Our crews inspect drained concrete tunnels for cracks, seepage and loose lining. Today that takes scaffolding and a road closure. We need a caged, battery-powered inspection drone that can fly close to the walls, touch them and carry on. It must light the whole circumference and record it with the panoramic camera we already own.

We build and repair our own field equipment in a small workshop with hand tools. Special parts come from outside shops, and a broken part must be replaceable by us. Crews lower the craft through access hatches and change its battery in gloves, in poor light. The air is damp and gritty, and some tunnels drip.

The camera measures 22 × 54 × 75 mm, weighs about 130 g, has a 1/4-20 foot and runs on its own cell. It should see the walls without parts of the craft close in front of its lenses. Our van chargers serve 22.2 V packs with XT90 plugs.

| Need | Target or limit |
| --- | --- |
| Yearly volume | 20 |
| Parts and outside work, without camera | €2,500 each |
| Clear hatch opening, camera fitted | 600 × 600 mm |
| Take-off mass, camera and battery included | 2.2 kg |
| Extra sensor, now and then | 150 g |
| Flight time | 0.12 h (about 7 minutes) |
| Mean electrical power | 700 W |
| Fall onto concrete, fit to fly again | 1 m |
| Push down on the top | 200 N |
| Sideways knock on a lamp | 125 N |
| Sideways push on the camera | 50 N |
| Light on a wall 3 m away, all round | 15 lux |
| Battery change | no tools, no loose parts |

**Design reasoning**

**What the tunnel asks**

1. **Load cases.** At 2.2 kg plus a 150 g sensor the craft weighs 23 N. I want at least twice that in thrust, to recover from a wall contact. A 1 m fall arrives at √(2 × 9.81 × 1) = 4.4 m/s. The hatch is 600 mm, so I aim for 500 mm, which leaves 50 mm a side for hands and ropes.

**Filling a 500 mm envelope with rotor**

2. **Four rotors, not six.** The band that holds the rotors can be 434 mm wide. Four 190 mm propellers fit, with 113,000 mm² of disc. Six on a ring, with the same gaps, shrink to about 119 mm and 67,000 mm². Ideal hover power goes with 1/√area, so six need 30% more. The 700 W limit decides for four, at (±107, ±107) mm.

3. **A fixed cage, not a free-turning one.** A turning cage must clear the band's corners at 107√2 + 110 = 261 mm. With 15 mm for its rings it is 552 mm across and leaves only 24 mm a side at the hatch. It would also swing rods past the camera. The fixed cage measures 500 × 442 × 388 mm from the floor.

4. **Motors hang under the upper plate and push.** Thrust presses each bell's shoulder onto a bearing, so the shaft clip has to hold the rotor only at rest and in a hard landing. The motor is a 2806.5 size of 1,300 rpm/V. At 28 A it gives 28 × 60/(2π × 1,300) = 0.2 N m. Hover needs an estimated 0.07 N m, against 0.1 rated. There is no gearing. Two 4 × 9 × 4 mm bearings guide each rotor, and the lower one takes its 18 N of thrust.

5. **Spokes.** Two crossed bars, 7 × 2 mm, span each 199 mm opening. With 9 N at the middle of each and free ends, the stress is 448 N mm/4.7 mm³ = 96 MPa, far below the roughly 500 MPa yield of 7075-T6. Thrust pulsing from nought to full swings it by ±48 MPa, against some 160 MPa in fatigue; resonance must be checked in a run-up.

**A band that meets the wall before the lamps do**

6. **Two plates and four ducts.** The main plate is 2 mm, the guard plate 1 mm, and the ducts hold them 42 mm apart. Carbon sheet would save about 180 g. I choose 7075 because it costs less and carries away the lamps' heat. The mass target suffers for it.

7. **Lamps sunk between the plates.** Each side has two panels of three LED strips, 24 in all and 49 W. Their caps end 214 mm from the middle and the plates at 217 mm, so a flat wall meets the cage or the plates before the lamps. Slots of 32 × 9 mm in both plates let light reach crown and floor. A narrow knock of 125 N on a cap goes through two 3 mm pegs into the plates: 62.5 N/7.1 mm² = 9 MPa in shear. Folded 0.8 mm aluminium spreaders take the LEDs' heat to both plates.

**A cage the workshop can mend**

8. **Rods and nodes.** There are 86 bought carbon rods of 3 mm, with most of their ends bonded into PA12 nodes and feet. With 200 N on the crown, six rods sloping at about 15.7° carry 200/(6 × 0.27) = 124 N each. Pinned over 190 mm and at 125 GPa they buckle at 136 N, under a tenth more; the 14 mm deep sockets add margin, but an off-centre push loads some rods harder and must be worked out. A welded or moulded cage would have to be replaced whole. Here 50 rods have a node with a through bore at one end, so they can be drilled out and replaced singly; for the others a node may have to be replaced too.

9. **Camera outside the cage.** Inside, rods would cross both lenses close up. A cradle tied to three rods holds it square on an upper side triangle. The price is exposure: it stands about 50 mm beyond the cage's side. With 50 N at its top, 95 mm above the rods, two pairs of ties 44 and 38 mm apart see 50 × 95/82 = 58 N, against 80 N per tie.

**Balancing and landing the battery**

10. **Pack.** 22.2 V × 4.5 Ah = 100 Wh. The flight uses 700 W × 0.12 h = 84 Wh. The pack weighs 630 g.

11. **Balance.** Camera and cradle pull at most 155 g × 229 mm = 35,500 g mm to one side. The pack, 39 mm to the other side, returns 24,800. The holder at 34 mm and the upper box with its contents, at about 55 mm, supply most of the rest.

12. **Landing.** Two foam feet and two 40 mm foam cushions lie under the battery holder. After 12 mm of stroke, posts meet columns beside the pack, so the cells are not the stop. I estimate a peak of 2.3 kN for an upright 1 m fall.

13. **Getting the pack out.** A lower side node with its four rods forms a hatch that swings 65° on two pins. Behind it, a door drops 105° once a sprung tongue is lifted. Both stay attached.

**Power, signals and damp**

14. **Leads.** Hover draws 700/22.2 = 32 A; the peak is about 84 A. That sets 10 AWG leads, the XT90 and a 90 A fuse. Phase wires run along the spokes. The regulator and lamp driver each have a 7 A branch fuse. The 5 V plug has three poles, so it fits neither the 12 V nor the lamp sockets. All boards are to be varnished, the bought ones too, with their sockets masked, and their plugs greased; neither is in the model yet. Varnish on our own boards alone would leave the speed controller bare, where a short stops the rotors. The battery's plug gets no grease, which would hold grit.

15. **Upper deck.** It stands on four spacers with rubber dampers, which keep rotor vibration from the gyro. A fan cools computer and video transmitter in the upper box.

**Making, at 20 a year**

- Plates and decks: laser-cut aluminium, anodised. Outlines and holes need no tooling.
- Ducts, nodes, holder, base, box and caps: PA12 sintered from powder. Sockets can point anywhere, and no mould has to be paid off.
- Posts, spacers and standoffs: turned aluminium bar, tapped M3 at both ends. Brass standoffs would add 55 g.
- Heat spreaders: laser-cut, four bends.
- Foam and rubber pads: laser-cut.
- Boards: ordered assembled.
- Bought: rods, motors, propellers, speed controller, battery, computer, radio, sensors, fan and screws.

**Assembly and service**

1. Fit speed controller, fuses, motors and propellers to the main plate.
2. Screw on ducts, lamps, pilot camera, posts and spacers; close with the guard plate.
3. Hang standoffs, lower deck with its boards, and battery holder.
4. Add upper deck, boards and box.
5. Bond each cage half on the bench and fix it with eight M3 screws.
6. Tie on the camera; fit battery, door and hatch.

For a new battery: pull the plug, pull the hatch node from its catches, lift the tongue, draw the pack out.

**Check against the brief**

| Target | Verdict |
| --- | --- |
| 20 a year | Met: no piece needs its own mould |
| €2,500 | Not costed; served by aluminium plates, tool-free processes and stock rods; quotes must be summed before release |
| 600 mm hatch | Met: 500 × 492 × 388 mm with camera |
| 2.2 kg | Missed: about 2.5 kg before cables |
| 150 g sensor | To be tested: 4 × 18 = 72 N thrust against 26 N weight before cables |
| 0.12 h at 700 W | To be tested |
| 1 m fall | Upright: to be tested. On the cage: missed |
| 200 N, 125 N, 50 N | To be tested; sums above |
| 15 lux | To be tested: 24 strips at an assumed 200 lm over a 113 m² sphere average 42 lux before shadows |
| Battery change | Met: plug, hatch and door work by hand, and hatch and door stay attached; in gloves and poor light, to be tested |
| Camera mount and clear lenses, 22.2 V, XT90 | Met: 1/4-20 screw, lenses 74 mm outside the plane of the nearest rods, 22.2 V pack with XT90 |
| Whole circumference on camera | To be tested: the craft hides part of the wall on its far side, so a second pass may be needed |
| Touch a wall and carry on | To be tested at 1 m/s; rods break from an estimated 1.2 m/s |
| Build and repair with hand tools | Not shown for the cage: a trial must prove that a bonded node can be replaced |

Without cables, the mass is battery 630 g, plates and standoffs 480, cage 215, motors and propellers 215, boards and sensors 190, fasteners 170, camera and cradle 155, holder, base and box 155, ducts 140, lamps 120. Carbon plates alone would not close the gap: they would leave 2,470 − 180 = 2,290 g, and carry away less of the lamps' heat, so LED temperature must be measured on them first. Will the buyer pay for carbon and further cuts, or accept about 2.5 kg before cables and the stronger cage?

Weak spots, all still open:
- Cage rods break at an estimated 1.2 to 1.5 m/s, far below the 4.4 m/s of a 1 m fall. A fall on the band's edge is not worked out. A stronger cage with foam buffers must take the blow, and the camera's mount must give way above its 50 N, since buffers tall enough to shield it would stand in its view. Both must be proven by 1 m drops on every side, camera and band edge included; the cage adds mass and narrows the gap at the hatch. Until then the flight controller must be set to cap speed at 1 m/s.
- The lower deck may bend in a hard landing, and the nose feet have little margin under the 200 N push. Both must be worked out before the drop and push tests, and the deck thickened and the feet's spines deepened where they fall short.
- LED temperature is unmeasured, so lamps are to be dimmed on the ground. If the lamp test finds them too hot, they need larger spreaders.
- Motors, sockets and the bought electronics are open to drips. Varnish and grease are to guard the boards, but nothing guards the motors and the battery's plug. A short can stop the rotors and drop the craft on the crew. A run under dripping water, and one in grit, must show whether motors and electronics last; if not, they need shields or sealed types. Until then nobody may stand below the craft.

**Brittle in a fall, open to drips**

The model that follows has neither the stronger cage, with its buffers and a camera mount that gives way, nor carbon plates. That cage, the run under dripping water and the other open points above hold up its release; the mass waits for the buyer's answer.

design.py (build123d, millimetres) builds the pieces and their assembly, and ends with product, the parts list, where each made piece names the folder of its shop programs. Its other words: bodies: what moves as one, the first standing still; joins: how the copies of a body hold; joints: a tree, each at 0 in the pose drawn; after: joints that move first; holds_by: the pair that keeps a setting, or hand, or load; flexible: thin and springy; stops: copies that meet at the end of a range; cables: drawn only; order: each copy with the way it comes from, and how far; show: about six seconds of the product at work; limbs: a latch, tab or flap that bends as part of its piece; yearly: how many are made in a year; spec: the ratings, loads, sizes and flows of such a product; drives: what moves each axis; tools: tool points with their payload; balances: it walks, flies, swims or balances. Part 1 of 3:

FILE: design.py
"""Caged tunnel inspection drone: four ducted rotors in a lamp band, inside a bonded rod cage."""

import itertools
import math

from build123d import *


UP = (Align.CENTER, Align.CENTER, Align.MIN)
DOWN = (Align.CENTER, Align.CENTER, Align.MAX)
QUARTERS = (0, 90, 180, 270)

# Fasteners
M3, M3_CLEAR, M3_CORE, M3_KEY_ROOM = 3, 3.4, 2.5, 6.4
M2, M2_CLEAR = 2, 2.4
TAPPER, TAPPER_CLEAR, TAPPER_PILOT, TAPPER_BOSS = 2.2, 2.5, 1.75, 4.8
INSERT_D, INSERT_L, INSERT_HOLE, INSERT_BOSS = 4, 6, 7.5, 8
CLINCH_HOLE = 4.2  # self-clinching nut M3
STUD_SPACER, LONG_SPACER = 6, 15
PIN_D, PIN_L, PIN_SEAT, PIN_BORE = 3, 16, 3.1, 3.4  # hinge pins: glued in a lug, running in a knuckle
TIE_W, TIE_T, TIE_HEAD, TIE_SLOT = 2.5, 1, (3.6, 4.5), (1.5, 3.2)
WALL, THIN_WALL = 1.4, 1  # printed housings
PLAY = 0.3  # between printed pieces that move

# Band: main plate above, guard plate below, four ducts between
MID = 186  # height of the band's and the cage's middle
BAND_H, MAIN_T, GUARD_T, PLATE_T = 45, 2, 1, 1.5
BAND_TOP, BAND_LOW = MID + BAND_H / 2, MID - BAND_H / 2
MAIN_Z, DUCT_Z = BAND_TOP - MAIN_T, BAND_LOW + GUARD_T
DUCT_H = MAIN_Z - DUCT_Z
ROTOR = 107  # rotor axes from the middle, in x and y
DUCT_R, DUCT_WALL, FLANGE_R = 99.5, 0.9, 110
BAND_HALF = ROTOR + FLANGE_R
BOSS_R, BOSS_W, BOSS_H, PAIR = 105, 5.6, 9, 8  # pairs of screws on each duct's diagonals
PAD_FROM, PAD_TO, PAD_OUT, PAD_SCREW = -17, 24, 104.5, (-11, 102.2)  # flat pads on a duct's two outer sides, each with one screw from below
SEAMS, SEAM_W, SEAM_PROUD = (12.5, 77.5, 167.5, 282.5), 6, 0.3  # upright strips inside a duct
SPOKE_W, HUB_R, SPOKE_ROOT = 7, 13.5, 5  # motor spokes
BAY_RIM, BAY_BAR, BAY_FROM, BAY_LAND, BAY_CORNER = 104.5, 209, 120, 4.5, 2.5  # windows between the ducts, and the metal left round each screw
GROMMETS = [(32, -9), (32, 9), (0, 32), (-32, 0), (0, -32)]
GROMMET_HOLE, GROMMET_BORE, GROMMET_D, GROMMET_LIP = 12, 8, 16, 2
MAIN_EYE_R, GUARD_EYE, GUARD_EYE_CORNER = 15, 78, 16
STACK = 30.5  # flight stack pattern, 30.5 x 30.5, M3

# Motor 2806.5, four M3 on a 19 circle, and propeller 7.5 x 3.7
MOTOR_D, MOTOR_H, MOTOR_BASE_D, MOTOR_BASE_H, MOTOR_HOLES = 34, 20.5, 29, 3.5, 19
MOTOR_HOLES_SMALL = 16  # the same motor is also sold with this circle: the plate's slots take both
STATOR_D, STATOR_H, STATOR_Z, SLOTS, POLES = 28, 6.5, 7.5, 12, 14
TUBE_D, TUBE_H, MAGNET_T, AIR_GAP = 11.2, 17.5, 1.7, 0.25
SHAFT_D, STUD_D, STUD_L, SEAT_D = 4, 5, 14, 13
BEARING_D, BEARING_W, BEARING_Z = 9, 4, (2, 13.5)  # bearing 684
CLIP_GROOVE, CLIP_T = 3.2, 0.6
PROP_PITCH, PROP_HUB_H, PROP_ROOT_ANGLE = 94, 7, 28
BLADE = [(3.5, 8, 2.6), (15, 13, 2.2), (30, 18, 1.9), (50, 19, 1.6), (70, 16, 1.3), (87, 11, 1), (95, 5, 0.7)]  # radius, chord, thickness
AEROFOIL_BACK = [(-0.5, -0.05), (-0.15, 0.55), (0.2, 0.7), (0.42, 0.4), (0.5, -0.1)]  # shares of chord and thickness, from the trailing edge
AEROFOIL_BELLY = [(-0.5, -0.3), (0, -0.25), (0.4, -0.32), (0.5, -0.1)]
PROP_Z = MAIN_Z - MOTOR_H - PROP_HUB_H
TIES_AT, PHASE_D = (50, 85), 2.3

# Cage: the nodes of one octant, from the cage's middle
NODES = {"crown": (0, 0, 197), "ridge": (183, 0, 146), "shoulder": (93, 151, 147), "flank": (0, 216, 89),
         "corner": (203, 118, 87), "side": (127, 211, 28.5), "nose": (245, 0, 28.5)}
ROD_D, ROD_STEP, ROD_PLAY, SOCKET_BORE = 3, 5, 0.5, 3.3  # rods come cut, in steps of ROD_STEP
NODE_R, SOCKET_D, SOCKET_TIP = 5, 7, 5.2
SOCKET_FLOOR, SOCKET_DEPTH = 8, 14  # the least floor, from a node's centre
SHORT_RODS = {"Base rod": 100, "Base brace": 95, "Hatch rod": 100}
# A rod that closes a triangle slides in through a bore in this node, and is drilled out there for repair
CLOSERS = {"Eave rod": "shoulder", "Gable rod": "shoulder", "Ridge rod": "ridge", "Brow rod": "corner", "Corner prop": "corner", "Flank rod": "flank", "Nose rod": "nose"}
BASE_FLOOR, BASE_SOCKET_D, BASE_SOCKET = 75.5, 6.6, (72, 94)  # from where the six lowest rods would meet; their ends slide when the base springs
FOOT_T, FOOT_W, COLLAR_D = 3.5, 9, 5.6
RUBBER_T, RUBBER_GAP = 1, 0.8  # a foot's collars seat on the plate when its pad is squeezed by a fifth
FOOT_SCREW, FOOT_PEG, PEG_D, PEG_HOLE = (137, 208), (127, 210), 4.5, 4.8
POST_AT, POST_D = (203, 11), 5  # band posts under the nose feet

# Battery hatch: the far lower flank node and its four rods swing down
HATCH_OPEN, HATCH_AXIS, HATCH_EYE_R = 65, (8.5, 3), 3.6  # the axis in y and z, from the shoulder nodes
HATCH_LUG, HATCH_KNUCKLE, HATCH_TAIL = (-7, 2.5), -14, (8.5, 3)  # outward along the axis, from a shoulder node
CATCH_ROOT, CATCH_TIP, CATCH_T, CATCH_BACK, CATCH_BARB, CATCH_FACE = 20, 46, 2.4, 3.4, 5, 30  # a finger along each flank rod; its barb reaches the rod's middle
CATCH_BEND = 5

# Lamps: two panels of three strips on each side of the band, sunk between the plates, whose edges meet a wall first
LAMP_AT, LAMP_LINE, LAMP_L, CAP_L = 52.5, 198, 41, 16
LAMP_FACE, LAMP_FACET, LAMP_TILT = 14, 15, 35  # the middle facet stands LAMP_FACE outside the screws
LAMP_Z = DUCT_Z + DUCT_H / 2
SPREADER_T, SPREADER_BEND_R, SPREADER_BACK = 0.8, 1, 10
SPREADER_FIN = (14, 11)  # each flange runs on into the air between the ducts
SPREADER_NOTCH, DUCT_ROOM = 9, DUCT_R + DUCT_WALL + 0.5  # flanges and cap are cut back round the duct
LIGHT_SLOT, LIGHT_SLOT_Y = (32, 9), 9.5  # the sloping strips shine up and down through the plates; outward from the screws
CAP_ARM_T, CAP_ARM_Y, CAP_BOSS_H = 1.4, 9.5, 10  # the lamp's screws clamp the spreader on the bosses of the cap's arms
CAP_PEG_D, CAP_PEG_HOLE, CAP_PEG_Y, CAP_LEAD_IN = 3, 3.4, 9.7, 0.4  # pegs lead a knock on the cap into both plates
STRIP = (40, 14, 0.8)
CAP_PROUD, CAP_TILT, CAP_WALL = 2, 20, 1.2  # the cap's face lies ahead of the LEDs and behind the plates' edges
STRIP_PLUG, LAMP_WIRE = -16.5, 1.8
SPLITTER, SPLITTER_AT, SPLITTER_TILT = (29, 9, 22), (11, -210.5, 3), 40

# Lower stack
STANDOFF_L, STANDOFF_AF, THREAD_DEPTH, DRILL_DEPTH = 65, 5, 8, 18
HANGERS = [(i * x, i * y) for x, y in ((57, 11), (-11, 60)) for i in (1, -1)]  # one standoff of each pair hangs from the main plate by a band post
STANDOFFS, STUD = [(-x, y) for x, y in HANGERS] + HANGERS, 14
LOWER_DECK_Z = BAND_LOW - STANDOFF_L - PLATE_T
LOWER_DECK = [(63, 17), (44, 45), (17, 66)]  # one quadrant
BOARD_T, POWER_BOARD, POWER_HOLES = 1.6, (84, 38), (76, 30)
REGULATOR_Y, DRIVER_Y = 22, -20
POWER_Z = LOWER_DECK_Z + PLATE_T + STUD_SPACER
REGULATOR_PLUGS = {"in": (0, -12), "12 V": (-37, 0), "5 V": (37, 0)}
DRIVER_PLUGS = {"in": (36, 0), "dim": (-37.5, 0), "rear": (-26, -14), "right": (-12, -14), "left": (2, -14), "front": (16, -14)}

# Battery holder; it sits off the middle to balance the camera
HOLDER_L, HOLDER_W, HOLDER_Y, HOLDER_CORNER = 152, 92, 34, 3
TUB_Z, TUB_TOP, LID_Z, LID_TOP = MID - 135, MID - 108.5, MID - 105.5, MID - 94
LIP_H, LIP_PLAY = 5.5, 0.5
RIB_PITCH, RIB_W, RIB_H = 24, 2, 1.2
NOSE_L, NOSE_W, NOSE_Z, NOSE_TOP, NOSE_SCREWS = 25, 26, MID - 129, MID - 100, (86, 92)
POST_X, POST_Y, TUB_FLANGE = 70.5, (-40.5, 14), 3  # screw posts beyond the battery's ends
COLUMN, COLUMN_D = (49, -5), 9  # columns beside the battery lead a hard landing past it
LID_SCREWS = [(i * x, y) for i in (1, -1) for x, y in (COLUMN, (47, 30))]
FLOOR_WINDOW = (44, 54)
LID_WINDOW, LID_WINDOW_Y, RAIL_W = (72, 46), -8, 12
LEAD_Y, LEAD_Z, LEAD_D, LEAD_PITCH = 59, 66, 5.5, 11  # 10 AWG
BATTERY, BATTERY_PLAY, BALANCE_PLUG = (130, 74, 32), (1.2, 1.6), (7.5, 20, 6)  # play at each end and above; JST XH, 7 poles
FLARE, FLARE_L, SILL_Z, GRIP, GRIP_X = 3, 6, 47.5, (18, 16), -31  # the battery slides out at the far side
DOOR_L, DOOR_OPEN, DOOR_AXIS, DOOR_EYE_R, DOOR_KNUCKLE, DOOR_TAIL, DOOR_RIB = 136, 105, (49.3, 44), 3.2, 9, (5.5, 3), 4
LATCH_W, LATCH_T, LATCH_ROOT, LATCH_BARB, LATCH_RAMP, LATCH_TAB, LATCH_BEND = 30, 2, 21, 3.5, 6, 9, 9  # a tongue in the lid's top
FOAM, FOAM_X, FOAM_SQUEEZE = (26, 20, 4), 45, 1  # soft pads on the door and the near wall, and their squeeze together
FUSE, FUSE_AT = (8, 11, 24), (*GROMMETS[0], MID)
BRANCH_FUSE, BRANCH_Y, BRANCH_Z = (4, 11), 2.2, 8  # at the main fuse's outlet
PLUG_AT, PLUG_TILT, PLUG = (102, 0, MID - 63), 36, (19, 10, 21)  # XT90

# Base: it stands on two foam feet, and carries the craft on two foam cushions
BASE_OUTLINE = [(58, 33), (33, 52)]  # one quadrant
BASE_Z, BASE_RIM_H, BASE_ARM = 10, 8, 3.5
BLOCK, BLOCK_X = (29, 70), 39.5  # the two feet
CUSHION, CUSHION_AT, CUSHION_STROKE = (20, 48, 40), (34, 12), 12  # after this stroke two posts meet the tub's columns
BASE_LUGS = [(10, 20, 4), (-10, 10, 6)]  # under the near rim: place, length, drop
HOUSING, HOUSING_Y, HOUSING_TOP, HOUSING_SLOT = (34, 70), -10, 38, (13, 4)
FLOW_Y, RANGER_Y, SENSOR_HOLES = -25, 10, 20
RANGER_SINK, RANGER_BOSS, RANGER_WELL = 2.5, 7.5, 4.6  # the rangefinder's screw heads lie sunk, away from the battery above them

# Upper stack
SPACER_L, SPACER_D, DAMPER_H, DAMPER_D = 50, 6, 10, 10
SPACERS = [(46, -22), (-46, -22), (8, 66), (-8, 66)]  # round the gyro and the box's weight
UPPER_DECK_Z = BAND_TOP + SPACER_L + DAMPER_H
UPPER_TOP = UPPER_DECK_Z + PLATE_T
UPPER_DECK = [(8, -52), (34, -40), (53, -27), (53, -14), (46, 20), (50, 48), (50, 62), (36, 84)]  # one half
DECK_WINDOWS = [(-24, (20, 30)), (13, (26, 13)), (44, (42, 22))]  # place and size: air, cable way, air out of the box
CONTROLLER, CONTROLLER_Y = (60, 42), -16
CONTROLLER_Z = UPPER_TOP + STUD_SPACER
CONTROLLER_PLUGS = {"drives": (-25.5, -12.5), "dim": (-25.5, 0.5), "sensors": (-25.5, 13), "5 V": (24.5, -12), "radio": (25.5, 0), "computer": (25.5, 12)}
RADIO, RADIO_Z, RADIO_LAMP = 37, CONTROLLER_Z + BOARD_T + LONG_SPACER, (-9, -15)
BOX, BOX_Y, BOX_EDGE, BOX_WALL, BOX_SEAM_Z = (76, 56, 65), 55, 7, 1.2, 57
EAR_X, EAR_T = 44, 3
COMPUTER, COMPUTER_HOLES = (62, 44), (54, 36)
VIDEO, VIDEO_HOLES, VIDEO_Z, VIDEO_PLUGS = (52, 13, 17), 44, 50, (3, 13)
FAN, FAN_T, FAN_HOLES, FAN_BORE, FAN_HUB, FAN_STRUT, FAN_Z = 30, 10, 24, 27.6, 16, 1.8, 45  # it blows on the transmitter's fins
FAN_SCREW, FAN_PILOT, FAN_LAND = 3.5, 3.2, 5.3
ANTENNA_X, ANTENNA_Z, ANTENNA_L = 22, 45, 42
DIPOLE_L, DIPOLE_D, DIPOLE_Z, DIPOLE_TIES = 164, 3, 45, 30  # half a wave at 868 MHz, on the box's rear wall
ESC_Z, ESC_SIDE, ESC_TAB = BAND_TOP + STUD_SPACER, 44, 37
PILOT_AT, PILOT_W, PILOT_H, PILOT_PLAY = (203, 72), 19, 20, 0.2  # at the band's edge, looking out through a triangle of the cage
PILOT_FOOT, PILOT_RIB, PILOT_WAY, PILOT_WAY_Y = (13, 3), (6, 3, 18), 4, 27

# Panoramic camera, square on the near flank triangle: y runs up the triangle, z out of the cage
CAMERA, CAMERA_Y, CAMERA_CORNER, LENS_Z = (22, 54, 75), 34, 8, 54
CRADLE_W, CRADLE_Y, CRADLE_Z, CRADLE_T = 56, (8, 94), 4.5, 1.6
SHOE, SHOE_TOP, SHOE_SEAT = (27, 59), 19, 15
SADDLE, SADDLE_W, SADDLE_TIE, EAVE_TIE = (23.5, 35), 6, 30, 19  # along the two sloping rods, and along the eave rod
CRADLE_RIB, CRADLE_RIB_H, CRADLE_RIB_Y = 2, 7, 20
TRIPOD = 6.35  # 1/4-20 UNC


# ---------------------------------------------------------------- cage geometry

TURNS = [Rot(0, 0, 0), Rot(0, 0, 180), Rot(180, 0, 0), Rot(0, 180, 0)]  # the turns that map the cage on itself
STRUTS = {"Shoulder prop": ("side", "shoulder"), "Corner prop": ("side", "corner"), "Ridge prop": ("nose", "ridge"), "Nose post": ("nose", "nose"),
          "Flank rod": ("side", "flank"), "Nose rod": ("nose", "corner"), "Gable rod": ("shoulder", "flank"), "Hatch rod": ("flank", "shoulder"), "Eave rod": ("shoulder", "shoulder"),
          "Hip rod": ("shoulder", "corner"), "Ridge rod": ("ridge", "shoulder"), "Brow rod": ("ridge", "corner"),
          "Crown rod": ("ridge", "crown"), "Crown brace": ("shoulder", "crown"), "Base rod": ("ridge", "crown"), "Base brace": ("shoulder", "crown")}


def far_below(point):
    return point[1] > 0 > point[2]


def spans(rod):
    """The two nodes of each copy of a rod, from the cage's middle."""
    first, second = STRUTS[rod]
    across = (1, 1, 1) if first != second else (1, 1, -1) if first == "nose" else (-1, 1, 1)
    halves = (1,) if rod.startswith("Crown") else (-1,) if rod.startswith("Base") else (1, -1)
    found = []
    for k, j, i in itertools.product(halves, (1, -1), (1, -1)):
        a = tuple(s * v for s, v in zip((i, j, k), NODES[first]))
        b = tuple(s * t * v for s, t, v in zip((i, j, k), across, NODES[second]))
        if (a, b) not in found and (b, a) not in found:
            found.append((a, b))
    return [(a, b) for a, b in found if {first, second} != {"shoulder", "flank"} or far_below(a) == (rod == "Hatch rod")]


def rod_frame(a, b):
    """At node a: z toward node b, x out of the cage."""
    a, b = Vector(a), Vector(b)
    along, middle = (b - a).normalized(), (a + b) / 2
    out = Vector(middle.X / NODES["nose"][0] ** 2, middle.Y / NODES["flank"][1] ** 2, middle.Z / NODES["crown"][2] ** 2).normalized()
    return Plane(a, x_dir=out - along * out.dot(along), z_dir=along)


def full_length(rod):
    return int((math.dist(*spans(rod)[0]) - 2 * (SOCKET_FLOOR + ROD_PLAY)) // ROD_STEP * ROD_STEP)


def rod_length(rod):
    return SHORT_RODS.get(rod, full_length(rod))


def socket_floor(rod):
    return (math.dist(*spans(rod)[0]) - full_length(rod)) / 2 - ROD_PLAY


def arms(point):
    """Each rod at a node, with its frame there."""
    return [(rod, rod_frame(*pair)) for rod in STRUTS for a, b in spans(rod) for pair in ((a, b), (b, a)) if pair[0] == point]


def handed(node, hand):
    x, y, z = NODES[node]
    return x, hand * y, z


def about_origin(frame):
    return Plane((0, 0, 0), x_dir=frame.x_dir, z_dir=frame.z_dir)


def socket(frame, start, end, root=SOCKET_D, tip=SOCKET_TIP):
    with BuildPart(mode=Mode.PRIVATE) as sleeve:
        with Locations(frame.offset(start)):
            Cone(root / 2, tip / 2, end - start, align=UP)
    return sleeve.part


def rod_seat(frame, start, end):
    """The bore for a rod's end, with its lead-in."""
    bore = SOCKET_BORE / 2
    with BuildPart(mode=Mode.PRIVATE) as seat:
        with BuildSketch(Plane.XZ):
            Polygon((0, start), (bore, start), (bore, end - 0.5), (bore + 0.3, end + 0.1), (0, end + 0.1), align=None)
        revolve(axis=Axis.Z)
    return frame.location * seat.part


def star(node, point, body=None, without=None):
    """A ball with one socket for each rod that meets at the point, closed unless the rod slides in through the node."""
    sockets = [(about_origin(frame), socket_floor(rod), CLOSERS.get(rod) == node) for rod, frame in arms(point) if rod != without]
    with BuildPart() as ball:
        Sphere(NODE_R, rotation=(20, 30, 0))
        for frame, floor, _ in sockets:
            add(socket(frame, 1, floor + SOCKET_DEPTH))
        if body:
            add(body)
        for frame, floor, through in sockets:
            add(rod_seat(frame, -SOCKET_DEPTH if through else floor, floor + SOCKET_DEPTH), mode=Mode.SUBTRACT)
    return ball.part


# ---------------------------------------------------------------- cage

def make_rod(rod):
    with BuildPart() as stick:
        Cylinder(ROD_D / 2, rod_length(rod), align=UP)
    return stick.part


def make_crown_node():
    return star("crown", NODES["crown"])


def make_ridge_node():
    return star("ridge", NODES["ridge"])


def make_flank_node():
    return star("flank", NODES["flank"])


def make_shoulder_node(hand=1):
    return star("shoulder", handed("shoulder", hand))


def make_corner_node(hand=1):
    return star("corner", handed("corner", hand))


FOOT_Z = BAND_H / 2 + RUBBER_GAP - NODES["side"][2]  # a foot's sole, from its node
SIDE_PEG, SIDE_LUG = ((x - NODES["side"][0], y - NODES["side"][1]) for x, y in (FOOT_PEG, FOOT_SCREW))
NOSE_LUGS = [(POST_AT[0] - NODES["nose"][0], j * POST_AT[1]) for j in (1, -1)]


def side_sole(hand):
    peg, lug = ((x, hand * y) for x, y in (SIDE_PEG, SIDE_LUG))
    with BuildPart(mode=Mode.PRIVATE) as sole:
        with BuildSketch(Plane.XY.offset(FOOT_Z)):
            SlotCenterPoint(((peg[0] + lug[0]) / 2, (peg[1] + lug[1]) / 2), lug, FOOT_W)
        extrude(amount=FOOT_T)
        with Locations((*peg, FOOT_Z), (*lug, FOOT_Z)):
            Cylinder(COLLAR_D / 2, RUBBER_GAP, align=DOWN)
        with Locations((*peg, FOOT_Z)):
            Cylinder(PEG_D / 2, RUBBER_GAP + GUARD_T - 0.1, align=DOWN)  # takes a knock's shear into the plate
        chamfer(sole.edges().group_by(Axis.Z)[0], 0.2)
        with Locations(lug):
            Hole(M3_CLEAR / 2)
    return sole.part


def make_side_foot(hand=1):
    body = star("side", handed("side", hand), side_sole(hand))
    with BuildPart() as foot:
        add(body)
        with Locations((SIDE_LUG[0], hand * SIDE_LUG[1], FOOT_Z + FOOT_T)):
            Cylinder(M3_KEY_ROOM / 2, SOCKET_DEPTH, align=UP, mode=Mode.SUBTRACT)
    return foot.part


def make_nose_foot():
    (x, y), rim = NOSE_LUGS[0], FOOT_W / 2
    with BuildPart() as tongue:
        with BuildSketch(Plane.XY.offset(FOOT_Z)) as plan:
            Polygon((x - rim, -y - rim), (x + rim, -y - rim), (0, -2), (0, 2), (x + rim, y + rim), (x - rim, y + rim), align=None)
            fillet(plan.vertices().group_by(Axis.X)[0], rim - 0.5)
            for j in (1, -1):
                Polygon((x + 6, 3 * j), (x + 6, 10.5 * j), (x + 27, 3 * j), align=None, mode=Mode.SUBTRACT)  # lightening
        extrude(amount=FOOT_T)
        with Locations(*[(*lug, FOOT_Z) for lug in NOSE_LUGS]):
            Cylinder(COLLAR_D / 2, RUBBER_GAP, align=DOWN)
            Hole(M3_CLEAR / 2)
        with BuildSketch(Plane.XZ):
            Polygon((x - 2, FOOT_Z + 1), (-1, FOOT_Z + 1), (-1, 2.5), (x / 2, 2.5), (x - 2, FOOT_Z + FOOT_T + 0.5), align=None)  # spine
        extrude(amount=1.5, both=True)
    return star("nose", NODES["nose"], tongue.part)


def make_side_pad():
    with BuildPart() as pad:
        reach = math.dist(SIDE_PEG, SIDE_LUG)
        with BuildSketch():
            SlotCenterToCenter(reach, FOOT_W)
            with GridLocations(reach, 0, 2, 1):
                Circle(COLLAR_D / 2 + 0.2, mode=Mode.SUBTRACT)
        extrude(amount=RUBBER_T)
    return pad.part


def make_nose_pad():
    with BuildPart() as pad:
        with BuildSketch():
            RectangleRounded(2 * POST_AT[1] + FOOT_W, FOOT_W, FOOT_W / 2 - 0.5)
            with GridLocations(2 * POST_AT[1], 0, 2, 1):
                Circle(COLLAR_D / 2 + 0.2, mode=Mode.SUBTRACT)
        extrude(amount=RUBBER_T)
    return pad.part


# ---------------------------------------------------------------- battery hatch; its pieces are drawn as they stand at the front, end = 1

HINGE_NODE, CATCH_NODE, HATCH_NODE = ((x, y, -z) for x, y, z in (NODES[node] for node in ("shoulder", "side", "flank")))
HATCH_AT = (HINGE_NODE[1] + HATCH_AXIS[0], HINGE_NODE[2] + HATCH_AXIS[1])
CATCH_ALONG = rod_frame(CATCH_NODE, HATCH_NODE).z_dir
CATCH_SWING = Vector(0, CATCH_NODE[2] - HATCH_AT[1], HATCH_AT[0] - CATCH_NODE[1])
CATCH = Plane((0, 0, 0), x_dir=CATCH_SWING - CATCH_ALONG * CATCH_SWING.dot(CATCH_ALONG), z_dir=CATCH_ALONG)  # the rod leaves along x, the finger yields along y


def at_end(part, end):
    with BuildPart() as piece:
        add(part)
        if end < 0:
            mirror(about=Plane.YZ, mode=Mode.REPLACE)
    return piece.part


def make_hinge_node(end=1):
    """A shoulder node with a lug for the hatch's pin, and a collar that stops the hatch."""
    with BuildPart() as lug:
        with BuildSketch(Plane.YZ.offset(HATCH_LUG[0])):
            SlotCenterPoint(Vector(HATCH_AXIS) / 2, HATCH_AXIS, 2 * HATCH_EYE_R + 0.4)
        extrude(amount=HATCH_LUG[1] - HATCH_LUG[0])
        with Locations(Plane.YZ):
            Cylinder(HATCH_EYE_R, -HATCH_KNUCKLE, align=DOWN)
    body = star("shoulder", HINGE_NODE, lug.part, without="Hatch rod")
    with BuildPart() as node:
        add(body)
        with Locations(Plane.YZ.offset(HATCH_LUG[1])), Locations(HATCH_AXIS):
            CounterSinkHole(PIN_SEAT / 2, PIN_SEAT / 2 + 0.3, PIN_L)
    return at_end(node.part, end)


def make_hatch_knuckle(end=1):
    """About the hinge node's centre: an eye on the pin, a socket for the hatch rod, and a tail that meets the node's collar."""
    frame, span = about_origin(rod_frame(HINGE_NODE, HATCH_NODE)), math.dist(HINGE_NODE, HATCH_NODE)
    floor = span - socket_floor("Hatch rod") - rod_length("Hatch rod") - 2 * ROD_PLAY
    collar = math.atan2(-HATCH_AXIS[1], -HATCH_AXIS[0]) + math.asin((HATCH_EYE_R + HATCH_TAIL[1] / 2) / math.hypot(*HATCH_AXIS))
    tail, face = Vector(turned((HATCH_TAIL[0], 0), math.degrees(collar) + HATCH_OPEN)), Plane.YZ.offset(HATCH_LUG[0] - PLAY)
    with BuildPart() as knuckle:
        with BuildSketch(face):
            with Locations(HATCH_AXIS):
                Circle(HATCH_EYE_R)
            SlotCenterPoint(Vector(HATCH_AXIS) + tail / 2, HATCH_AXIS, HATCH_TAIL[1])
        extrude(amount=HATCH_KNUCKLE - face.origin.X)
        add(socket(frame, floor - 5, floor + SOCKET_DEPTH))
        add(rod_seat(frame, floor, floor + SOCKET_DEPTH), mode=Mode.SUBTRACT)
        split(bisect_by=face, keep=Keep.BOTTOM)
        with Locations(face), Locations(HATCH_AXIS):
            CounterSinkHole(PIN_BORE / 2, PIN_BORE / 2 + 0.3, PIN_L / 2)
    return at_end(knuckle.part, end)


def make_hatch_catch(end=1):
    """A side foot in which the flank rod lies in a channel, under a spring finger's barb."""
    slot, floor, face = PIN_BORE / 2, socket_floor("Flank rod"), math.radians(CATCH_FACE)
    side, mouth = slot + CATCH_T, 5
    touch = lambda y: (ROD_D / 2 + 0.02 - y * math.sin(face)) / math.cos(face)
    with BuildPart() as clip:
        add(side_sole(1))
        mirror(about=Plane.XY, mode=Mode.REPLACE)
        add(socket(CATCH, 1, floor, tip=SOCKET_D - 0.6))
        with BuildSketch(CATCH.offset(floor - 3)):
            with Locations((-CATCH_BACK, 0)):
                RectangleRounded(CATCH_BACK + mouth, 2 * side, 0.8, align=(Align.MIN, Align.CENTER))
        extrude(amount=CATCH_ROOT - floor + 3)
        with BuildSketch(CATCH.offset(floor)):
            Circle(slot)
            Polygon((0, -slot), (mouth - 2, -slot), (mouth + 0.5, -slot - 1.2), (mouth + 0.5, slot + 1.2), (mouth - 2, slot), (0, slot), align=None)
        extrude(amount=CATCH_ROOT - floor, mode=Mode.SUBTRACT)
        with BuildSketch(CATCH.offset(CATCH_ROOT)):
            Polygon((1 - CATCH_BACK, slot), (mouth - 1, slot), (mouth - 1, side), (1 - CATCH_BACK, side), align=None)
        extrude(amount=CATCH_TIP - CATCH_ROOT)
        with BuildSketch(CATCH.offset(CATCH_TIP)):
            Polygon((touch(slot), slot), (touch(0), 0), (touch(0) + 0.6, 0), (mouth + 0.3, slot), (mouth + 0.3, side), (touch(slot), side), align=None)
        extrude(amount=-CATCH_BARB)
    body = star("side", CATCH_NODE, clip.part, without="Flank rod")
    with BuildPart() as foot:
        add(body)
        with Locations((*SIDE_LUG, -FOOT_Z - FOOT_T)):
            Cylinder(M3_KEY_ROOM / 2, SOCKET_DEPTH, align=DOWN, mode=Mode.SUBTRACT)
    return at_end(foot.part, end)


def make_hinge_pin():
    with BuildPart() as pin:
        Cylinder(PIN_D / 2, PIN_L, align=UP)
        chamfer(pin.edges().filter_by(GeomType.CIRCLE), 0.3)
    return pin.part


# ---------------------------------------------------------------- band

def turned(point, angle):
    x, y, c, s = point[0], point[1], math.cos(math.radians(angle)), math.sin(math.radians(angle))
    return (x * c - y * s, x * s + y * c, *point[2:])


def mirrored(point):
    return [(i * point[0], j * point[1]) for j in (1, -1) for i in (1, -1)]


def grid(size, y=0):
    return [(u, y + v) for u, v in mirrored((size[0] / 2, size[1] / 2))]


def at_rotors(points):
    """Points about the front left rotor, repeated at all four."""
    return [turned((ROTOR + x, ROTOR + y), q) for q in QUARTERS for x, y in points]


DUCT_PAIRS = [turned((BOSS_R, j * PAIR / 2), 45 + q) for q in QUARTERS for j in (1, -1)]
DUCT_SCREWS = at_rotors(DUCT_PAIRS)
MOTOR_SCREWS = at_rotors([turned((MOTOR_HOLES / 2, 0), 45 + q) for q in QUARTERS])
LAMP_SCREWS = [turned((i * LAMP_AT + j * PAIR / 2, LAMP_LINE), q) for q in QUARTERS for i in (1, -1) for j in (1, -1)]
CAP_PEGS = [turned((i * (LAMP_AT + (LAMP_L + CAP_L) / 2), LAMP_LINE + CAP_PEG_Y), q) for q in QUARTERS for i in (1, -1)]
STACK_HOLES = grid((STACK, STACK))
PAD_SCREWS = [PAD_SCREW, PAD_SCREW[::-1]]


def bay_window(posts):
    """The window between the two ducts on the side +y; with land for the band posts, or without."""
    x, y = turned((BOSS_R, 0), 135)
    with BuildSketch(mode=Mode.PRIVATE) as window:
        with Locations((0, BAY_FROM)):
            Rectangle(2 * ROTOR, LAMP_LINE - BAY_LAND - BAY_FROM, align=(Align.CENTER, Align.MIN))
            Rectangle(2 * LAMP_AT - LAMP_L, BAY_BAR - BAY_FROM, align=(Align.CENTER, Align.MIN))
        for i in (1, -1):
            with Locations((i * ROTOR, ROTOR)):
                Circle(BAY_RIM, mode=Mode.SUBTRACT)
            with Locations((i * (ROTOR + x), ROTOR + y)):
                SlotCenterToCenter(PAIR, 2 * BAY_LAND, rotation=45 * i, mode=Mode.SUBTRACT)
        if posts:
            with Locations((0, POST_AT[0] - BAY_LAND)):
                Rectangle(2 * (POST_AT[1] + BAY_LAND), BAY_BAR, align=(Align.CENTER, Align.MIN), mode=Mode.SUBTRACT)
        fillet(window.vertices().filter_by(lambda v: is_corner(window.face(), v)), BAY_CORNER)
    return window.sketch


def is_corner(face, vertex):
    first, second = (edge.tangent_at(Vector(vertex)) for edge in face.edges() if edge.distance_to(vertex) < 0.001)
    return first.cross(second).length > 0.01


def band_plan():
    """The outline, side windows and holes that both plates of the band share."""
    sides, ends = bay_window(False), bay_window(True)
    with BuildSketch(mode=Mode.PRIVATE) as plan:
        RectangleRounded(2 * BAND_HALF, 2 * BAND_HALF, FLANGE_R)
        with PolarLocations(0, 2):
            add(sides, mode=Mode.SUBTRACT)
            add(ends, rotation=90, mode=Mode.SUBTRACT)
        with PolarLocations(0, 4), Locations(*[(i * LAMP_AT, LAMP_LINE + LIGHT_SLOT_Y) for i in (1, -1)]):
            RectangleRounded(*LIGHT_SLOT, BAY_CORNER, mode=Mode.SUBTRACT)
        with Locations(*DUCT_SCREWS, *LAMP_SCREWS):
            Circle(TAPPER_CLEAR / 2, mode=Mode.SUBTRACT)
        with Locations(*CAP_PEGS):
            Circle(CAP_PEG_HOLE / 2, mode=Mode.SUBTRACT)
        with Locations(*mirrored(FOOT_SCREW), *mirrored(POST_AT)):
            Circle(M3_CLEAR / 2, mode=Mode.SUBTRACT)
        with Locations(*mirrored(FOOT_PEG)):
            Circle(PEG_HOLE / 2, mode=Mode.SUBTRACT)
    return plan.sketch


def make_main_plate():
    with BuildSketch() as sectors:
        Circle(DUCT_R)
        Circle(HUB_R, mode=Mode.SUBTRACT)
        for angle in (45, 135):
            Rectangle(2 * FLANGE_R, SPOKE_W, rotation=angle, mode=Mode.SUBTRACT)
        fillet(sectors.vertices(), SPOKE_ROOT)
    with BuildPart() as plate:
        with BuildSketch():
            add(band_plan())
            with GridLocations(2 * ROTOR, 2 * ROTOR, 2, 2):
                add(sectors.sketch, mode=Mode.SUBTRACT)
                Circle(BEARING_D / 2 - 0.5, mode=Mode.SUBTRACT)  # room for the shaft's clip
                with PolarLocations((MOTOR_HOLES + MOTOR_HOLES_SMALL) / 4, 4, 45):
                    SlotCenterToCenter((MOTOR_HOLES - MOTOR_HOLES_SMALL) / 2, M3_CLEAR, mode=Mode.SUBTRACT)
            Circle(MAIN_EYE_R, mode=Mode.SUBTRACT)
            with Locations(*GROMMETS):
                Circle(GROMMET_HOLE / 2, mode=Mode.SUBTRACT)
            with Locations(*STACK_HOLES, *SPACERS, *HANGERS):
                Circle(M3_CLEAR / 2, mode=Mode.SUBTRACT)
        extrude(amount=MAIN_T)
    return plate.part


def make_guard_plate():
    with BuildPart() as plate:
        with BuildSketch():
            add(band_plan())
            with GridLocations(2 * ROTOR, 2 * ROTOR, 2, 2):
                Circle(DUCT_R, mode=Mode.SUBTRACT)
            RectangleRounded(GUARD_EYE, GUARD_EYE, GUARD_EYE_CORNER, rotation=45, mode=Mode.SUBTRACT)
            with Locations(*STANDOFFS):
                Circle(M3_CLEAR / 2, mode=Mode.SUBTRACT)
            with Locations(*at_rotors(PAD_SCREWS)):
                Circle(TAPPER_CLEAR / 2, mode=Mode.SUBTRACT)
        extrude(amount=GUARD_T)
    return plate.part


FOOT_BOSS = (FOOT_SCREW[0] - ROTOR, FOOT_SCREW[1] - ROTOR)


def make_duct():
    """As it stands at the front left; the two pads face +x and +y."""
    outside, posts = DUCT_R + DUCT_WALL, [FOOT_BOSS, FOOT_BOSS[::-1]]
    with BuildSketch() as pad:
        with Locations((PAD_FROM, PAD_OUT)):
            Rectangle(PAD_TO - PAD_FROM, 10, align=(Align.MIN, Align.MAX))
        offset(amount=-DUCT_WALL, kind=Kind.INTERSECTION, mode=Mode.SUBTRACT)
    with BuildPart() as duct:
        with BuildSketch():
            Circle(outside)
            add(pad.sketch)
            add(mirror(pad.sketch, Plane((0, 0, 0), z_dir=(1, -1, 0)), mode=Mode.PRIVATE))
            for x, y in DUCT_PAIRS:
                with Locations(Rot(0, 0, math.degrees(math.atan2(y, x))) * Pos(DUCT_R, 0)):
                    Rectangle(BOSS_R - DUCT_R + 1, DUCT_WALL, align=(Align.MIN, Align.CENTER))  # rib from boss to boss
        extrude(amount=DUCT_H)
        with BuildSketch(Plane.XY, Plane.XY.offset(DUCT_H - BOSS_H)):
            with Locations(*DUCT_PAIRS):
                Circle(BOSS_W / 2)
            for x, y in DUCT_PAIRS:
                with Locations(Rot(0, 0, math.degrees(math.atan2(y, x))) * Pos(DUCT_R, 0)):
                    Rectangle(BOSS_R - DUCT_R, BOSS_W / 2, align=(Align.MIN, Align.CENTER))
            with Locations(*posts):
                Circle(INSERT_BOSS / 2)
            for x, y in posts:
                with Locations(Rot(0, 0, math.degrees(math.atan2(y, x))) * Pos(DUCT_R, 0)):
                    Rectangle(math.hypot(x, y) - DUCT_R, INSERT_BOSS - 1, align=(Align.MIN, Align.CENTER))
        extrude(amount=BOSS_H)
        with Locations(*PAD_SCREWS):
            Cylinder(TAPPER_BOSS / 2, BOSS_H, align=UP)
            Cylinder(TAPPER_PILOT / 2, BOSS_H, align=UP, mode=Mode.SUBTRACT)
        with BuildSketch():
            Circle(DUCT_R)
            with Locations(*[Rot(0, 0, angle) * Pos(DUCT_R - SEAM_PROUD, 0) for angle in SEAMS]):
                Rectangle(DUCT_WALL, SEAM_W, align=(Align.MIN, Align.CENTER), mode=Mode.SUBTRACT)
        extrude(amount=DUCT_H, mode=Mode.SUBTRACT)
        with Locations(Plane.XY.offset(DUCT_H), Plane((0, 0, 0), x_dir=(0, 1, 0), z_dir=(0, 0, -1))):
            with Locations(*DUCT_PAIRS):
                Hole(TAPPER_PILOT / 2, BOSS_H)
            with Locations(*posts):
                Hole(INSERT_D / 2, INSERT_HOLE)
    return duct.part


def pillar(section, length):
    """A length of bar, chamfered, drilled and tapped M3 from both ends."""
    reach, point = max(section.bounding_box().size) / 2, M3_CORE / 2 / math.tan(math.radians(59))
    with BuildPart() as bar:
        with BuildSketch(Plane.XZ):
            Polygon((0, DRILL_DEPTH + point), (M3_CORE / 2, DRILL_DEPTH), (M3_CORE / 2, THREAD_DEPTH), (M3 / 2, THREAD_DEPTH), (M3 / 2, 0),
                    (reach - 0.4, 0), (reach + 0.1, 0.5), (reach + 0.1, length / 2), (0, length / 2), align=None)
        revolve(axis=Axis.Z)
        mirror(about=Plane.XY.offset(length / 2))
        extrude(section, amount=length, mode=Mode.INTERSECT)
    return bar.part


def make_standoff():
    return pillar(RegularPolygon(STANDOFF_AF / 2, 6, major_radius=False), STANDOFF_L)


def make_deck_spacer():
    return pillar(Circle(SPACER_D / 2), SPACER_L)


def make_band_post():
    return pillar(Circle(POST_D / 2), DUCT_H)


# ---------------------------------------------------------------- lamps

LAMP_DUCT = (ROTOR - LAMP_AT, ROTOR - LAMP_LINE)  # the nearest duct's axis, from the middle of a lamp's screws


def facets(grow, top, back, slope=LAMP_TILT):
    """The section of a lamp, y outward and z up: three facets moved out by grow, cut off at top and back."""
    tilt = math.radians(slope)
    face, knee = LAMP_FACE + grow, LAMP_FACET / 2 + grow * math.tan(tilt / 2)
    brow = face - (top - knee) * math.tan(tilt)
    return [(back, -top), (brow, -top), (face, -knee), (face, knee), (brow, top), (back, top)]


def spreader_section():
    top, back = DUCT_H / 2, -SPREADER_BACK
    with BuildSketch(mode=Mode.PRIVATE) as inside:
        Polygon(*facets(-SPREADER_T, top - SPREADER_T, back - 1), align=None)
        fillet(inside.vertices().sort_by(Axis.X)[2:], SPREADER_BEND_R)
    with BuildSketch(mode=Mode.PRIVATE) as section:
        Polygon(*facets(0, top, back), align=None)
        fillet(section.vertices().sort_by(Axis.X)[2:], SPREADER_BEND_R + SPREADER_T)
        add(inside.sketch, mode=Mode.SUBTRACT)
    return section.sketch


def make_heat_spreader():
    """Folded sheet; its flanges lie on the two plates, which take its heat into the rotors' air."""
    with BuildPart() as spreader:
        extrude(Plane.YZ * spreader_section(), amount=LAMP_L / 2, both=True)
        with Locations(*[(-LAMP_L / 2, -SPREADER_BACK, k * (DUCT_H - SPREADER_T) / 2) for k in (1, -1)]):
            Box(*SPREADER_FIN, SPREADER_T, align=(Align.MAX, Align.MIN, Align.CENTER))
        with Locations(*[FACETS[1 - k] * Pos(LAMP_L / 2, -k * STRIP[1]) for k in (1, -1)]):
            Box(2 * SPREADER_NOTCH, STRIP[1], 2 * LAMP_FACE, mode=Mode.SUBTRACT)  # beside the duct the sheet ends with the strip
        with Locations(LAMP_DUCT):
            Hole(DUCT_ROOM)
        with GridLocations(PAIR, 0, 2, 1):
            Hole(TAPPER_CLEAR / 2)
    return spreader.part


def make_lamp_cap():
    top, seat, pocket = DUCT_H / 2 - PLAY, DUCT_H / 2 - SPREADER_T, (CAP_L - 3 * CAP_WALL) / 2
    bosses, side = [((j * PAIR - LAMP_L) / 2, 0) for j in (1, -1)], TAPPER_BOSS / 2
    (near, _), (far, _) = bosses
    with BuildPart() as cap:
        with BuildSketch(Plane.XY.offset(seat - CAP_BOSS_H)):
            Polygon((far, -side), (CAP_WALL, -side), (CAP_WALL, CAP_ARM_Y), (near, side), (far, side), align=None)
        extrude(amount=CAP_ARM_T)
        with Locations(Plane.XY.offset(seat)), Locations(*bosses):
            Cylinder(side, CAP_BOSS_H, align=DOWN)
            chamfer(cap.edges().group_by(Axis.Z)[-1], CAP_LEAD_IN)
            Hole(TAPPER_PILOT / 2)
        mirror(about=Plane.XY)
        with BuildSketch(Plane.YZ):
            Polygon(*facets(CAP_PROUD, top, 0, CAP_TILT), align=None)
        extrude(amount=CAP_L)
        with BuildSketch(Plane.YZ.offset(CAP_WALL), Plane.YZ.offset(2 * CAP_WALL + pocket)):
            Polygon(*facets(CAP_PROUD - CAP_WALL, top - CAP_WALL, -1, CAP_TILT), align=None)
        extrude(amount=pocket, mode=Mode.SUBTRACT)  # a rib stays between the pockets, from peg to peg
        with Locations((CAP_L / 2, CAP_PEG_Y)):
            Cylinder(CAP_PEG_D / 2, DUCT_H + 2 * (GUARD_T + CAP_LEAD_IN))
        lowest, *_, highest = cap.edges().group_by(Axis.Z)
        chamfer(lowest + highest, CAP_LEAD_IN)
        with Locations((LAMP_DUCT[0] - LAMP_L / 2, LAMP_DUCT[1])):
            Hole(DUCT_ROOM)
    return cap.part


def bare_board(size, holes=(), thickness=BOARD_T, corner=2):
    with BuildPart() as board:
        with BuildSketch():
            RectangleRounded(size[0], size[1], corner)
            if holes:
                with Locations(*holes):
                    Circle(3.2 / 2, mode=Mode.SUBTRACT)
        extrude(amount=thickness)
    return board.part


def make_lamp_strip():
    return bare_board(STRIP, thickness=STRIP[2], corner=1)


def make_lamp_splitter():
    with BuildPart() as splitter:
        Box(*SPLITTER)
        fillet(splitter.edges(), 3)
    return splitter.part


# ---------------------------------------------------------------- lower stack

def quadrants(points):
    half = points + [(-x, y) for x, y in reversed(points)]
    return half + [(-x, -y) for x, y in half]


POWER_SCREWS = grid(POWER_HOLES, REGULATOR_Y) + grid(POWER_HOLES, DRIVER_Y)


def make_lower_deck():
    with BuildPart() as deck:
        with BuildSketch() as plan:
            Polygon(*quadrants(LOWER_DECK), align=None)
            fillet(plan.vertices(), 6)
            with Locations((0, REGULATOR_Y), (0, DRIVER_Y)):
                RectangleRounded(64, 32, 6, mode=Mode.SUBTRACT)  # air under the boards
            with Locations(*STANDOFFS, *POWER_SCREWS, *LID_SCREWS):
                Circle(M3_CLEAR / 2, mode=Mode.SUBTRACT)
        extrude(amount=PLATE_T)
    return deck.part


def make_regulator_board():
    return bare_board(POWER_BOARD, grid(POWER_HOLES))


def make_lamp_driver():
    return bare_board(POWER_BOARD, grid(POWER_HOLES))


NOSE_Y = (NOSE_W - HOLDER_W) / 2  # the nose lies flush with the near side


def holder_plan(inset=0, nose=True):
    with BuildSketch(mode=Mode.PRIVATE) as plan:
        Rectangle(HOLDER_L - 2 * inset, HOLDER_W - 2 * inset)
        if nose:
            with Locations((HOLDER_L / 2, NOSE_Y)):
                Rectangle(2 * (NOSE_L - inset), NOSE_W - 2 * inset)
        fillet(plan.vertices(), max(HOLDER_CORNER - inset, 0.6))
    return plan.sketch

def holder_ribs():
    with BuildSketch(mode=Mode.PRIVATE) as ribs:
        with Locations((0, -HOLDER_W / 2)), GridLocations(RIB_PITCH, 0, 3, 1):
            Rectangle(RIB_W, 2 * RIB_H)
    return ribs.sketch


TUB_POSTS = [(i * POST_X, y) for i in (1, -1) for y in POST_Y]
LID_HANGERS = [(x, y - HOLDER_Y) for x, y in LID_SCREWS]
TUB_FLOOR, MOUTH, DOOR_Y = TUB_Z + WALL, HOLDER_W / 2, HOLDER_W / 2 + PLAY
BATTERY_Y = DOOR_Y - FOAM[2] - BATTERY[1] / 2
BAY_X, BAY_Y, BAY_TOP = BATTERY[0] / 2 + BATTERY_PLAY[0], BATTERY_Y - BATTERY[1] / 2 - FOAM[2] + FOAM_SQUEEZE, TUB_FLOOR + BATTERY[2] + BATTERY_PLAY[1]
DOOR_TOP, PAD_Z = LID_TOP - LATCH_T - PLAY, (TUB_FLOOR + TUB_TOP) / 2 + 1


def battery_bay(grow=0):
    """The battery's room in plan, flared at the mouth."""
    half = [(BAY_X + grow, BAY_Y - grow), (BAY_X + grow, MOUTH - FLARE_L), (BAY_X + grow + FLARE, MOUTH)]
    with BuildSketch(mode=Mode.PRIVATE) as bay:
        Polygon(*half, *[(-x, y) for x, y in reversed(half)], align=None)
    return bay.sketch


def finger_grip():
    with BuildSketch(mode=Mode.PRIVATE) as notch:
        with Locations((GRIP_X, MOUTH)):
            SlotOverall(2 * GRIP[1], GRIP[0], rotation=90)  # finger and thumb pinch the battery here
    return notch.sketch


def make_battery_tub():
    """About the holder's middle, at its height over the floor. The battery meets only flat walls."""
    columns, lead_way = LID_HANGERS[::2], LEAD_Z - LEAD_D / 2 - 1.5
    with BuildPart() as tub:
        extrude(Plane.XY.offset(TUB_Z) * holder_plan(nose=False), amount=NOSE_Z - TUB_Z)
        extrude(Plane.XY.offset(NOSE_Z) * holder_plan(), amount=TUB_TOP - NOSE_Z)
        extrude(Plane.XY.offset(TUB_Z) * holder_ribs(), amount=TUB_TOP - TUB_Z)
        extrude(Plane.XY.offset(TUB_TOP) * holder_plan(WALL + LIP_PLAY), amount=LIP_H)
        extrude(Plane.XY.offset(TUB_FLOOR) * holder_plan(WALL, nose=False), amount=TUB_TOP - WALL - TUB_FLOOR, mode=Mode.SUBTRACT)
        extrude(Plane.XY.offset(NOSE_Z + WALL) * holder_plan(WALL), amount=TUB_TOP - NOSE_Z - 2 * WALL, mode=Mode.SUBTRACT)
        extrude(Plane.XY.offset(TUB_TOP - WALL) * holder_plan(WALL + LIP_PLAY + THIN_WALL), amount=LIP_H + WALL, mode=Mode.SUBTRACT)
        extrude(Plane.XY.offset(TUB_FLOOR) * battery_bay(THIN_WALL), amount=TUB_TOP - TUB_FLOOR)
        with BuildSketch(Plane.XY.offset(TUB_FLOOR)):
            with Locations(*TUB_POSTS):
                Circle(POST_X - BAY_X - 0.1)
            with Locations(*columns):
                Circle(COLUMN_D / 2)
            with Locations((0, WALL - HOLDER_W / 2)), GridLocations(2 * RIB_PITCH, 0, 2, 1):
                Rectangle(THIN_WALL, BAY_Y + HOLDER_W / 2 - WALL, align=(Align.CENTER, Align.MIN))
        extrude(amount=TUB_TOP - TUB_FLOOR)
        with BuildSketch(Plane.XY.offset(NOSE_Z + WALL)):
            with Locations((sum(NOSE_SCREWS) / 2, NOSE_Y)):
                SlotCenterToCenter(NOSE_SCREWS[1] - NOSE_SCREWS[0], TAPPER_BOSS)
        extrude(amount=NOSE_TOP - NOSE_Z - 2 * WALL)
        with Locations(*[(x, NOSE_Y, NOSE_TOP - WALL) for x in NOSE_SCREWS]):
            Hole(TAPPER_PILOT / 2, BOSS_H)
        with BuildSketch(Plane.YZ):
            Polygon((MOUTH - 2 * FLARE_L, TUB_Z), (MOUTH - FLARE_L / 2, SILL_Z), (MOUTH, SILL_Z), (MOUTH, TUB_Z), align=None)  # sill
        extrude(amount=HOLDER_L / 2 - HOLDER_CORNER, both=True)
        with BuildSketch(Plane.YZ.offset(DOOR_L / 2 + PLAY), Plane.YZ.offset(-HOLDER_L / 2)):
            with Locations(DOOR_AXIS):
                Circle(DOOR_EYE_R + 0.3)
            Polygon((MOUTH - 2 * FLARE_L, TUB_Z), (DOOR_AXIS[0] - 1, DOOR_AXIS[1] - 3), (DOOR_AXIS[0] + 3, DOOR_AXIS[1] + 1), (MOUTH, TUB_Z), align=None)
            with Locations(DOOR_AXIS):
                Circle(PIN_SEAT / 2, mode=Mode.SUBTRACT)
        extrude(amount=(HOLDER_L - DOOR_L) / 2 - PLAY)  # lugs for the door's pins
        with Locations((0, CUSHION_AT[1] - HOLDER_Y, TUB_Z)), GridLocations(2 * CUSHION_AT[0] - CUSHION[0] - WALL, 0, 2, 1):
            Box(WALL, CUSHION[1], RIB_W, align=DOWN)  # these ribs place the cushions
        extrude(Plane.XY.offset(TUB_FLOOR) * battery_bay(), amount=LID_TOP - TUB_FLOOR, mode=Mode.SUBTRACT)
        with BuildSketch(Plane.YZ):
            Polygon((MOUTH - FLARE_L, TUB_FLOOR), (MOUTH, TUB_FLOOR - FLARE), (MOUTH, TUB_FLOOR), align=None)
        extrude(amount=BAY_X + FLARE, both=True, mode=Mode.SUBTRACT)
        with Locations(*[(x, y, TUB_TOP) for x, y in TUB_POSTS]):
            Box(INSERT_BOSS + 2, INSERT_BOSS + 4, LIP_H, align=UP, mode=Mode.SUBTRACT)  # the lid's bosses seat here
        with Locations(*[(x, y, TUB_TOP) for x, y in columns]):
            Box(COLUMN_D + 1, COLUMN_D + 2, LIP_H, align=UP, mode=Mode.SUBTRACT)
        with Locations(*[(x, y, TUB_Z) for x, y in TUB_POSTS]):
            Cylinder(M3_KEY_ROOM / 2, TUB_TOP - TUB_FLANGE - TUB_Z, align=UP, mode=Mode.SUBTRACT)
            Cylinder(M3_CLEAR / 2, TUB_TOP - TUB_Z, align=UP, mode=Mode.SUBTRACT)
        with Locations(*[(x, y, TUB_Z) for x, y in LID_HANGERS]):
            Cylinder(M3_KEY_ROOM / 2, TUB_TOP - TUB_Z, align=UP, mode=Mode.SUBTRACT)  # the lid's screws go up through these
        with Locations((HOLDER_L / 2, LEAD_Y - HOLDER_Y - LEAD_D, lead_way)):
            Box(HOLDER_L - BATTERY[0], HOLDER_W, LID_TOP - lead_way, align=(Align.CENTER, Align.MIN, Align.MIN), mode=Mode.SUBTRACT)  # the leads slide out here
        with BuildSketch(Plane.XY.offset(SILL_Z)):
            RectangleRounded(*FLOOR_WINDOW, 3)
            add(finger_grip())
        extrude(amount=TUB_FLOOR - SILL_Z, mode=Mode.SUBTRACT)
    return tub.part


def make_battery_lid():
    ceiling, tongue, barb = LID_TOP - WALL, LID_TOP - LATCH_T, DOOR_Y + WALL + 0.05
    shoulder, tip, drop = HOLDER_L / 2 + 1, HOLDER_L / 2 + NOSE_L + 1, LID_TOP - NOSE_TOP

    def over_nose(lower):
        with BuildSketch(Plane.XZ, mode=Mode.PRIVATE) as side:
            Polygon((shoulder - lower, LID_TOP - lower), (shoulder + drop - lower, NOSE_TOP - lower), (tip, NOSE_TOP - lower), (tip, LID_TOP + 1), (shoulder - lower, LID_TOP + 1), align=None)
        return extrude(side.sketch, amount=HOLDER_W, both=True, mode=Mode.PRIVATE)

    with BuildPart() as room:
        extrude(Plane.XY.offset(LID_Z) * holder_plan(WALL), amount=ceiling - LID_Z)
        add(over_nose(WALL), mode=Mode.SUBTRACT)
    with BuildPart() as rail:
        underside = [(BAY_Y, BAY_TOP), (MOUTH - FLARE_L, BAY_TOP), (MOUTH, BAY_TOP + FLARE)]
        with BuildSketch(Plane.YZ):
            Polygon(*underside, *[(y, z + THIN_WALL) for y, z in reversed(underside)], align=None)
        extrude(amount=RAIL_W / 2, both=True)
        with BuildSketch(Plane.YZ):
            Polygon(*underside, (MOUTH, ceiling), (BAY_Y, ceiling), align=None)
        extrude(amount=WALL / 2, both=True)
    with BuildPart() as lid:
        extrude(Plane.XY.offset(LID_Z) * holder_plan(), amount=LID_TOP - LID_Z)
        extrude(Plane.XY.offset(LID_Z) * holder_ribs(), amount=LID_TOP - LID_Z)
        add(over_nose(0), mode=Mode.SUBTRACT)
        add(room.part, mode=Mode.SUBTRACT)
        extrude(Plane.XY.offset(LID_Z) * battery_bay(), amount=BAY_TOP + FLARE - LID_Z, mode=Mode.SUBTRACT)
        with Locations(*[(x, 0) for x, _ in LID_HANGERS[1::2]]):
            add(rail.part)  # flat rails over the battery
        with BuildSketch(Plane.XY.offset(BAY_TOP + 0.5)):
            for (x, y), (u, v) in zip(TUB_POSTS, LID_HANGERS):
                SlotCenterPoint(((x + u) / 2, (y + v) / 2), (u, v), 2 * WALL)  # beams from post to hanger
            with Locations(*LID_HANGERS[1::2]):
                Circle(COLUMN_D / 2)
            with Locations((0, LATCH_ROOT)):
                Rectangle(2 * LID_HANGERS[1][0], WALL, align=(Align.CENTER, Align.MAX))
        extrude(amount=ceiling - BAY_TOP - 0.5)
        with Locations(*[(x, y, TUB_TOP) for x, y in LID_HANGERS[::2]]):
            Cylinder(COLUMN_D / 2, ceiling - TUB_TOP, align=UP)
        with Locations(*[(x, y, TUB_TOP) for x, y in TUB_POSTS]):
            Cylinder(POST_X - BAY_X - 0.1, ceiling - TUB_TOP, align=UP)
            Cylinder(INSERT_D / 2, INSERT_HOLE, align=UP, mode=Mode.SUBTRACT)
        with Locations(Pos(0, 0, LID_TOP)), Locations(*LID_HANGERS):
            Cylinder(COLUMN_D / 2, LOWER_DECK_Z - LID_TOP, align=UP)
            Cylinder(M3_CLEAR / 2, 2 * (LOWER_DECK_Z - LID_TOP), mode=Mode.SUBTRACT)
        with Locations(*[(x, y, ceiling) for x, y in LID_HANGERS]):
            Cylinder(M3_KEY_ROOM / 2, ceiling - TUB_TOP, align=DOWN, mode=Mode.SUBTRACT)
        with BuildSketch(Plane.XY.offset(BAY_TOP)):
            with Locations((0, LID_WINDOW_Y)):
                RectangleRounded(*LID_WINDOW, 3)  # air over the cells
            add(finger_grip())
            with Locations((0, LATCH_ROOT)):
                Rectangle(LATCH_W + 2, HOLDER_W, align=(Align.CENTER, Align.MIN))
        extrude(amount=LID_TOP - BAY_TOP, mode=Mode.SUBTRACT)
        with BuildSketch(Plane.YZ):
            Polygon((LATCH_ROOT, tongue), (barb, tongue), (barb, DOOR_TOP - LATCH_BARB), (barb + 1.2, DOOR_TOP - LATCH_BARB), (barb + 1.2 + LATCH_RAMP, tongue),
                    (barb + LATCH_TAB, tongue + 1.5), (barb + LATCH_TAB, LID_TOP + 1.5), (barb + 5, LID_TOP), (LATCH_ROOT, LID_TOP), align=None)
        extrude(amount=LATCH_W / 2, both=True)  # the door snaps under this tongue; a finger lifts its tab
        with Locations(*[(x, NOSE_Y, NOSE_TOP) for x in NOSE_SCREWS]):
            Hole(TAPPER_CLEAR / 2, 2 * WALL)
    return lid.part


def make_battery_door():
    """Hinged under the sill; it hangs open on two tails, and the lid's tongue holds it shut."""
    (y, z), half, top_rib = DOOR_AXIS, DOOR_L / 2, DOOR_TOP - LATCH_BARB - 2
    stop = 180 - math.degrees(math.asin((SILL_Z - z - DOOR_TAIL[1] / 2) / DOOR_TAIL[0]))
    tail, ribs = Vector(turned((DOOR_TAIL[0], 0), stop + DOOR_OPEN)), [(half - 1, z + 2), (half - 1, top_rib), (LATCH_W / 2, top_rib)]
    with BuildPart() as door:
        with BuildSketch(Plane.XZ.offset(-DOOR_Y)):
            with Locations((0, z + 1)):
                RectangleRounded(DOOR_L, DOOR_TOP - z - 1, 2, align=(Align.CENTER, Align.MIN))
            with Locations((0, PAD_Z)):
                RectangleRounded(2 * FOAM_X - FOAM[0] - 6, FOAM[1], 4, mode=Mode.SUBTRACT)  # air to the cells
        extrude(amount=-WALL)
        with BuildSketch(Plane.XZ.offset(-DOOR_Y - WALL)):
            for a, b in [(ribs[0], ribs[1]), (ribs[0], ribs[2]), (ribs[1], (0, top_rib)), (ribs[0], (0, z + 2))]:
                SlotCenterPoint((Vector(a) + Vector(b)) / 2, b, WALL)
            mirror(about=Plane.YZ)
        extrude(amount=-DOOR_RIB)
        with BuildSketch(Plane.YZ.offset(half - DOOR_KNUCKLE), Plane.YZ.offset(-half)):
            with Locations(DOOR_AXIS):
                Circle(DOOR_EYE_R)
            SlotCenterPoint(Vector(DOOR_AXIS) + tail / 2, DOOR_AXIS, DOOR_TAIL[1])
        extrude(amount=DOOR_KNUCKLE)
        with Locations(*[Pos(i * half, y, z) * Rot(0, 90 * i, 0) for i in (1, -1)]):
            CounterSinkHole(PIN_BORE / 2, PIN_BORE / 2 + 0.3, DOOR_KNUCKLE + 1)
    return door.part


def foam(size, corner=2):
    with BuildPart() as pad:
        with BuildSketch():
            RectangleRounded(*size[:2], corner)
        extrude(amount=size[2])
    return pad.part


def make_battery_pad():
    return foam(FOAM, 4)


def make_battery():
    with BuildPart() as pack:
        Box(*BATTERY, align=UP)
        fillet(pack.edges(), 2.5)
        with Locations((BATTERY[0] / 2, LEAD_Y + LEAD_PITCH / 2 - HOLDER_Y - BATTERY_Y, LEAD_Z + LEAD_D + 0.5 - TUB_FLOOR)):
            Box(*BALANCE_PLUG, align=(Align.MIN, Align.CENTER, Align.MIN))  # only the charger uses it; tucked at the pack's end
    return pack.part


def make_main_fuse():
    with BuildPart() as fuse:
        Box(*FUSE)
        fillet(fuse.edges(), 1.2)
    return fuse.part


def make_branch_fuse():
    with BuildPart() as fuse:
        Cylinder(BRANCH_FUSE[0] / 2, BRANCH_FUSE[1], align=UP)
        fillet(fuse.edges().group_by(Axis.Z)[-1], 0.8)
    return fuse.part


def make_battery_plug():
    """XT90, mating face at x = 0, leads toward +x."""
    with BuildPart() as plug:
        Box(*PLUG, align=(Align.MIN, Align.CENTER, Align.CENTER))
        chamfer(plug.edges().filter_by(Axis.X).group_by(Axis.Z)[0], 3)  # the key
        with Locations(Plane.YZ), GridLocations(0, LEAD_PITCH, 1, 2):
            Cylinder(2.25, 9, align=UP, mode=Mode.SUBTRACT)
    return plug.part
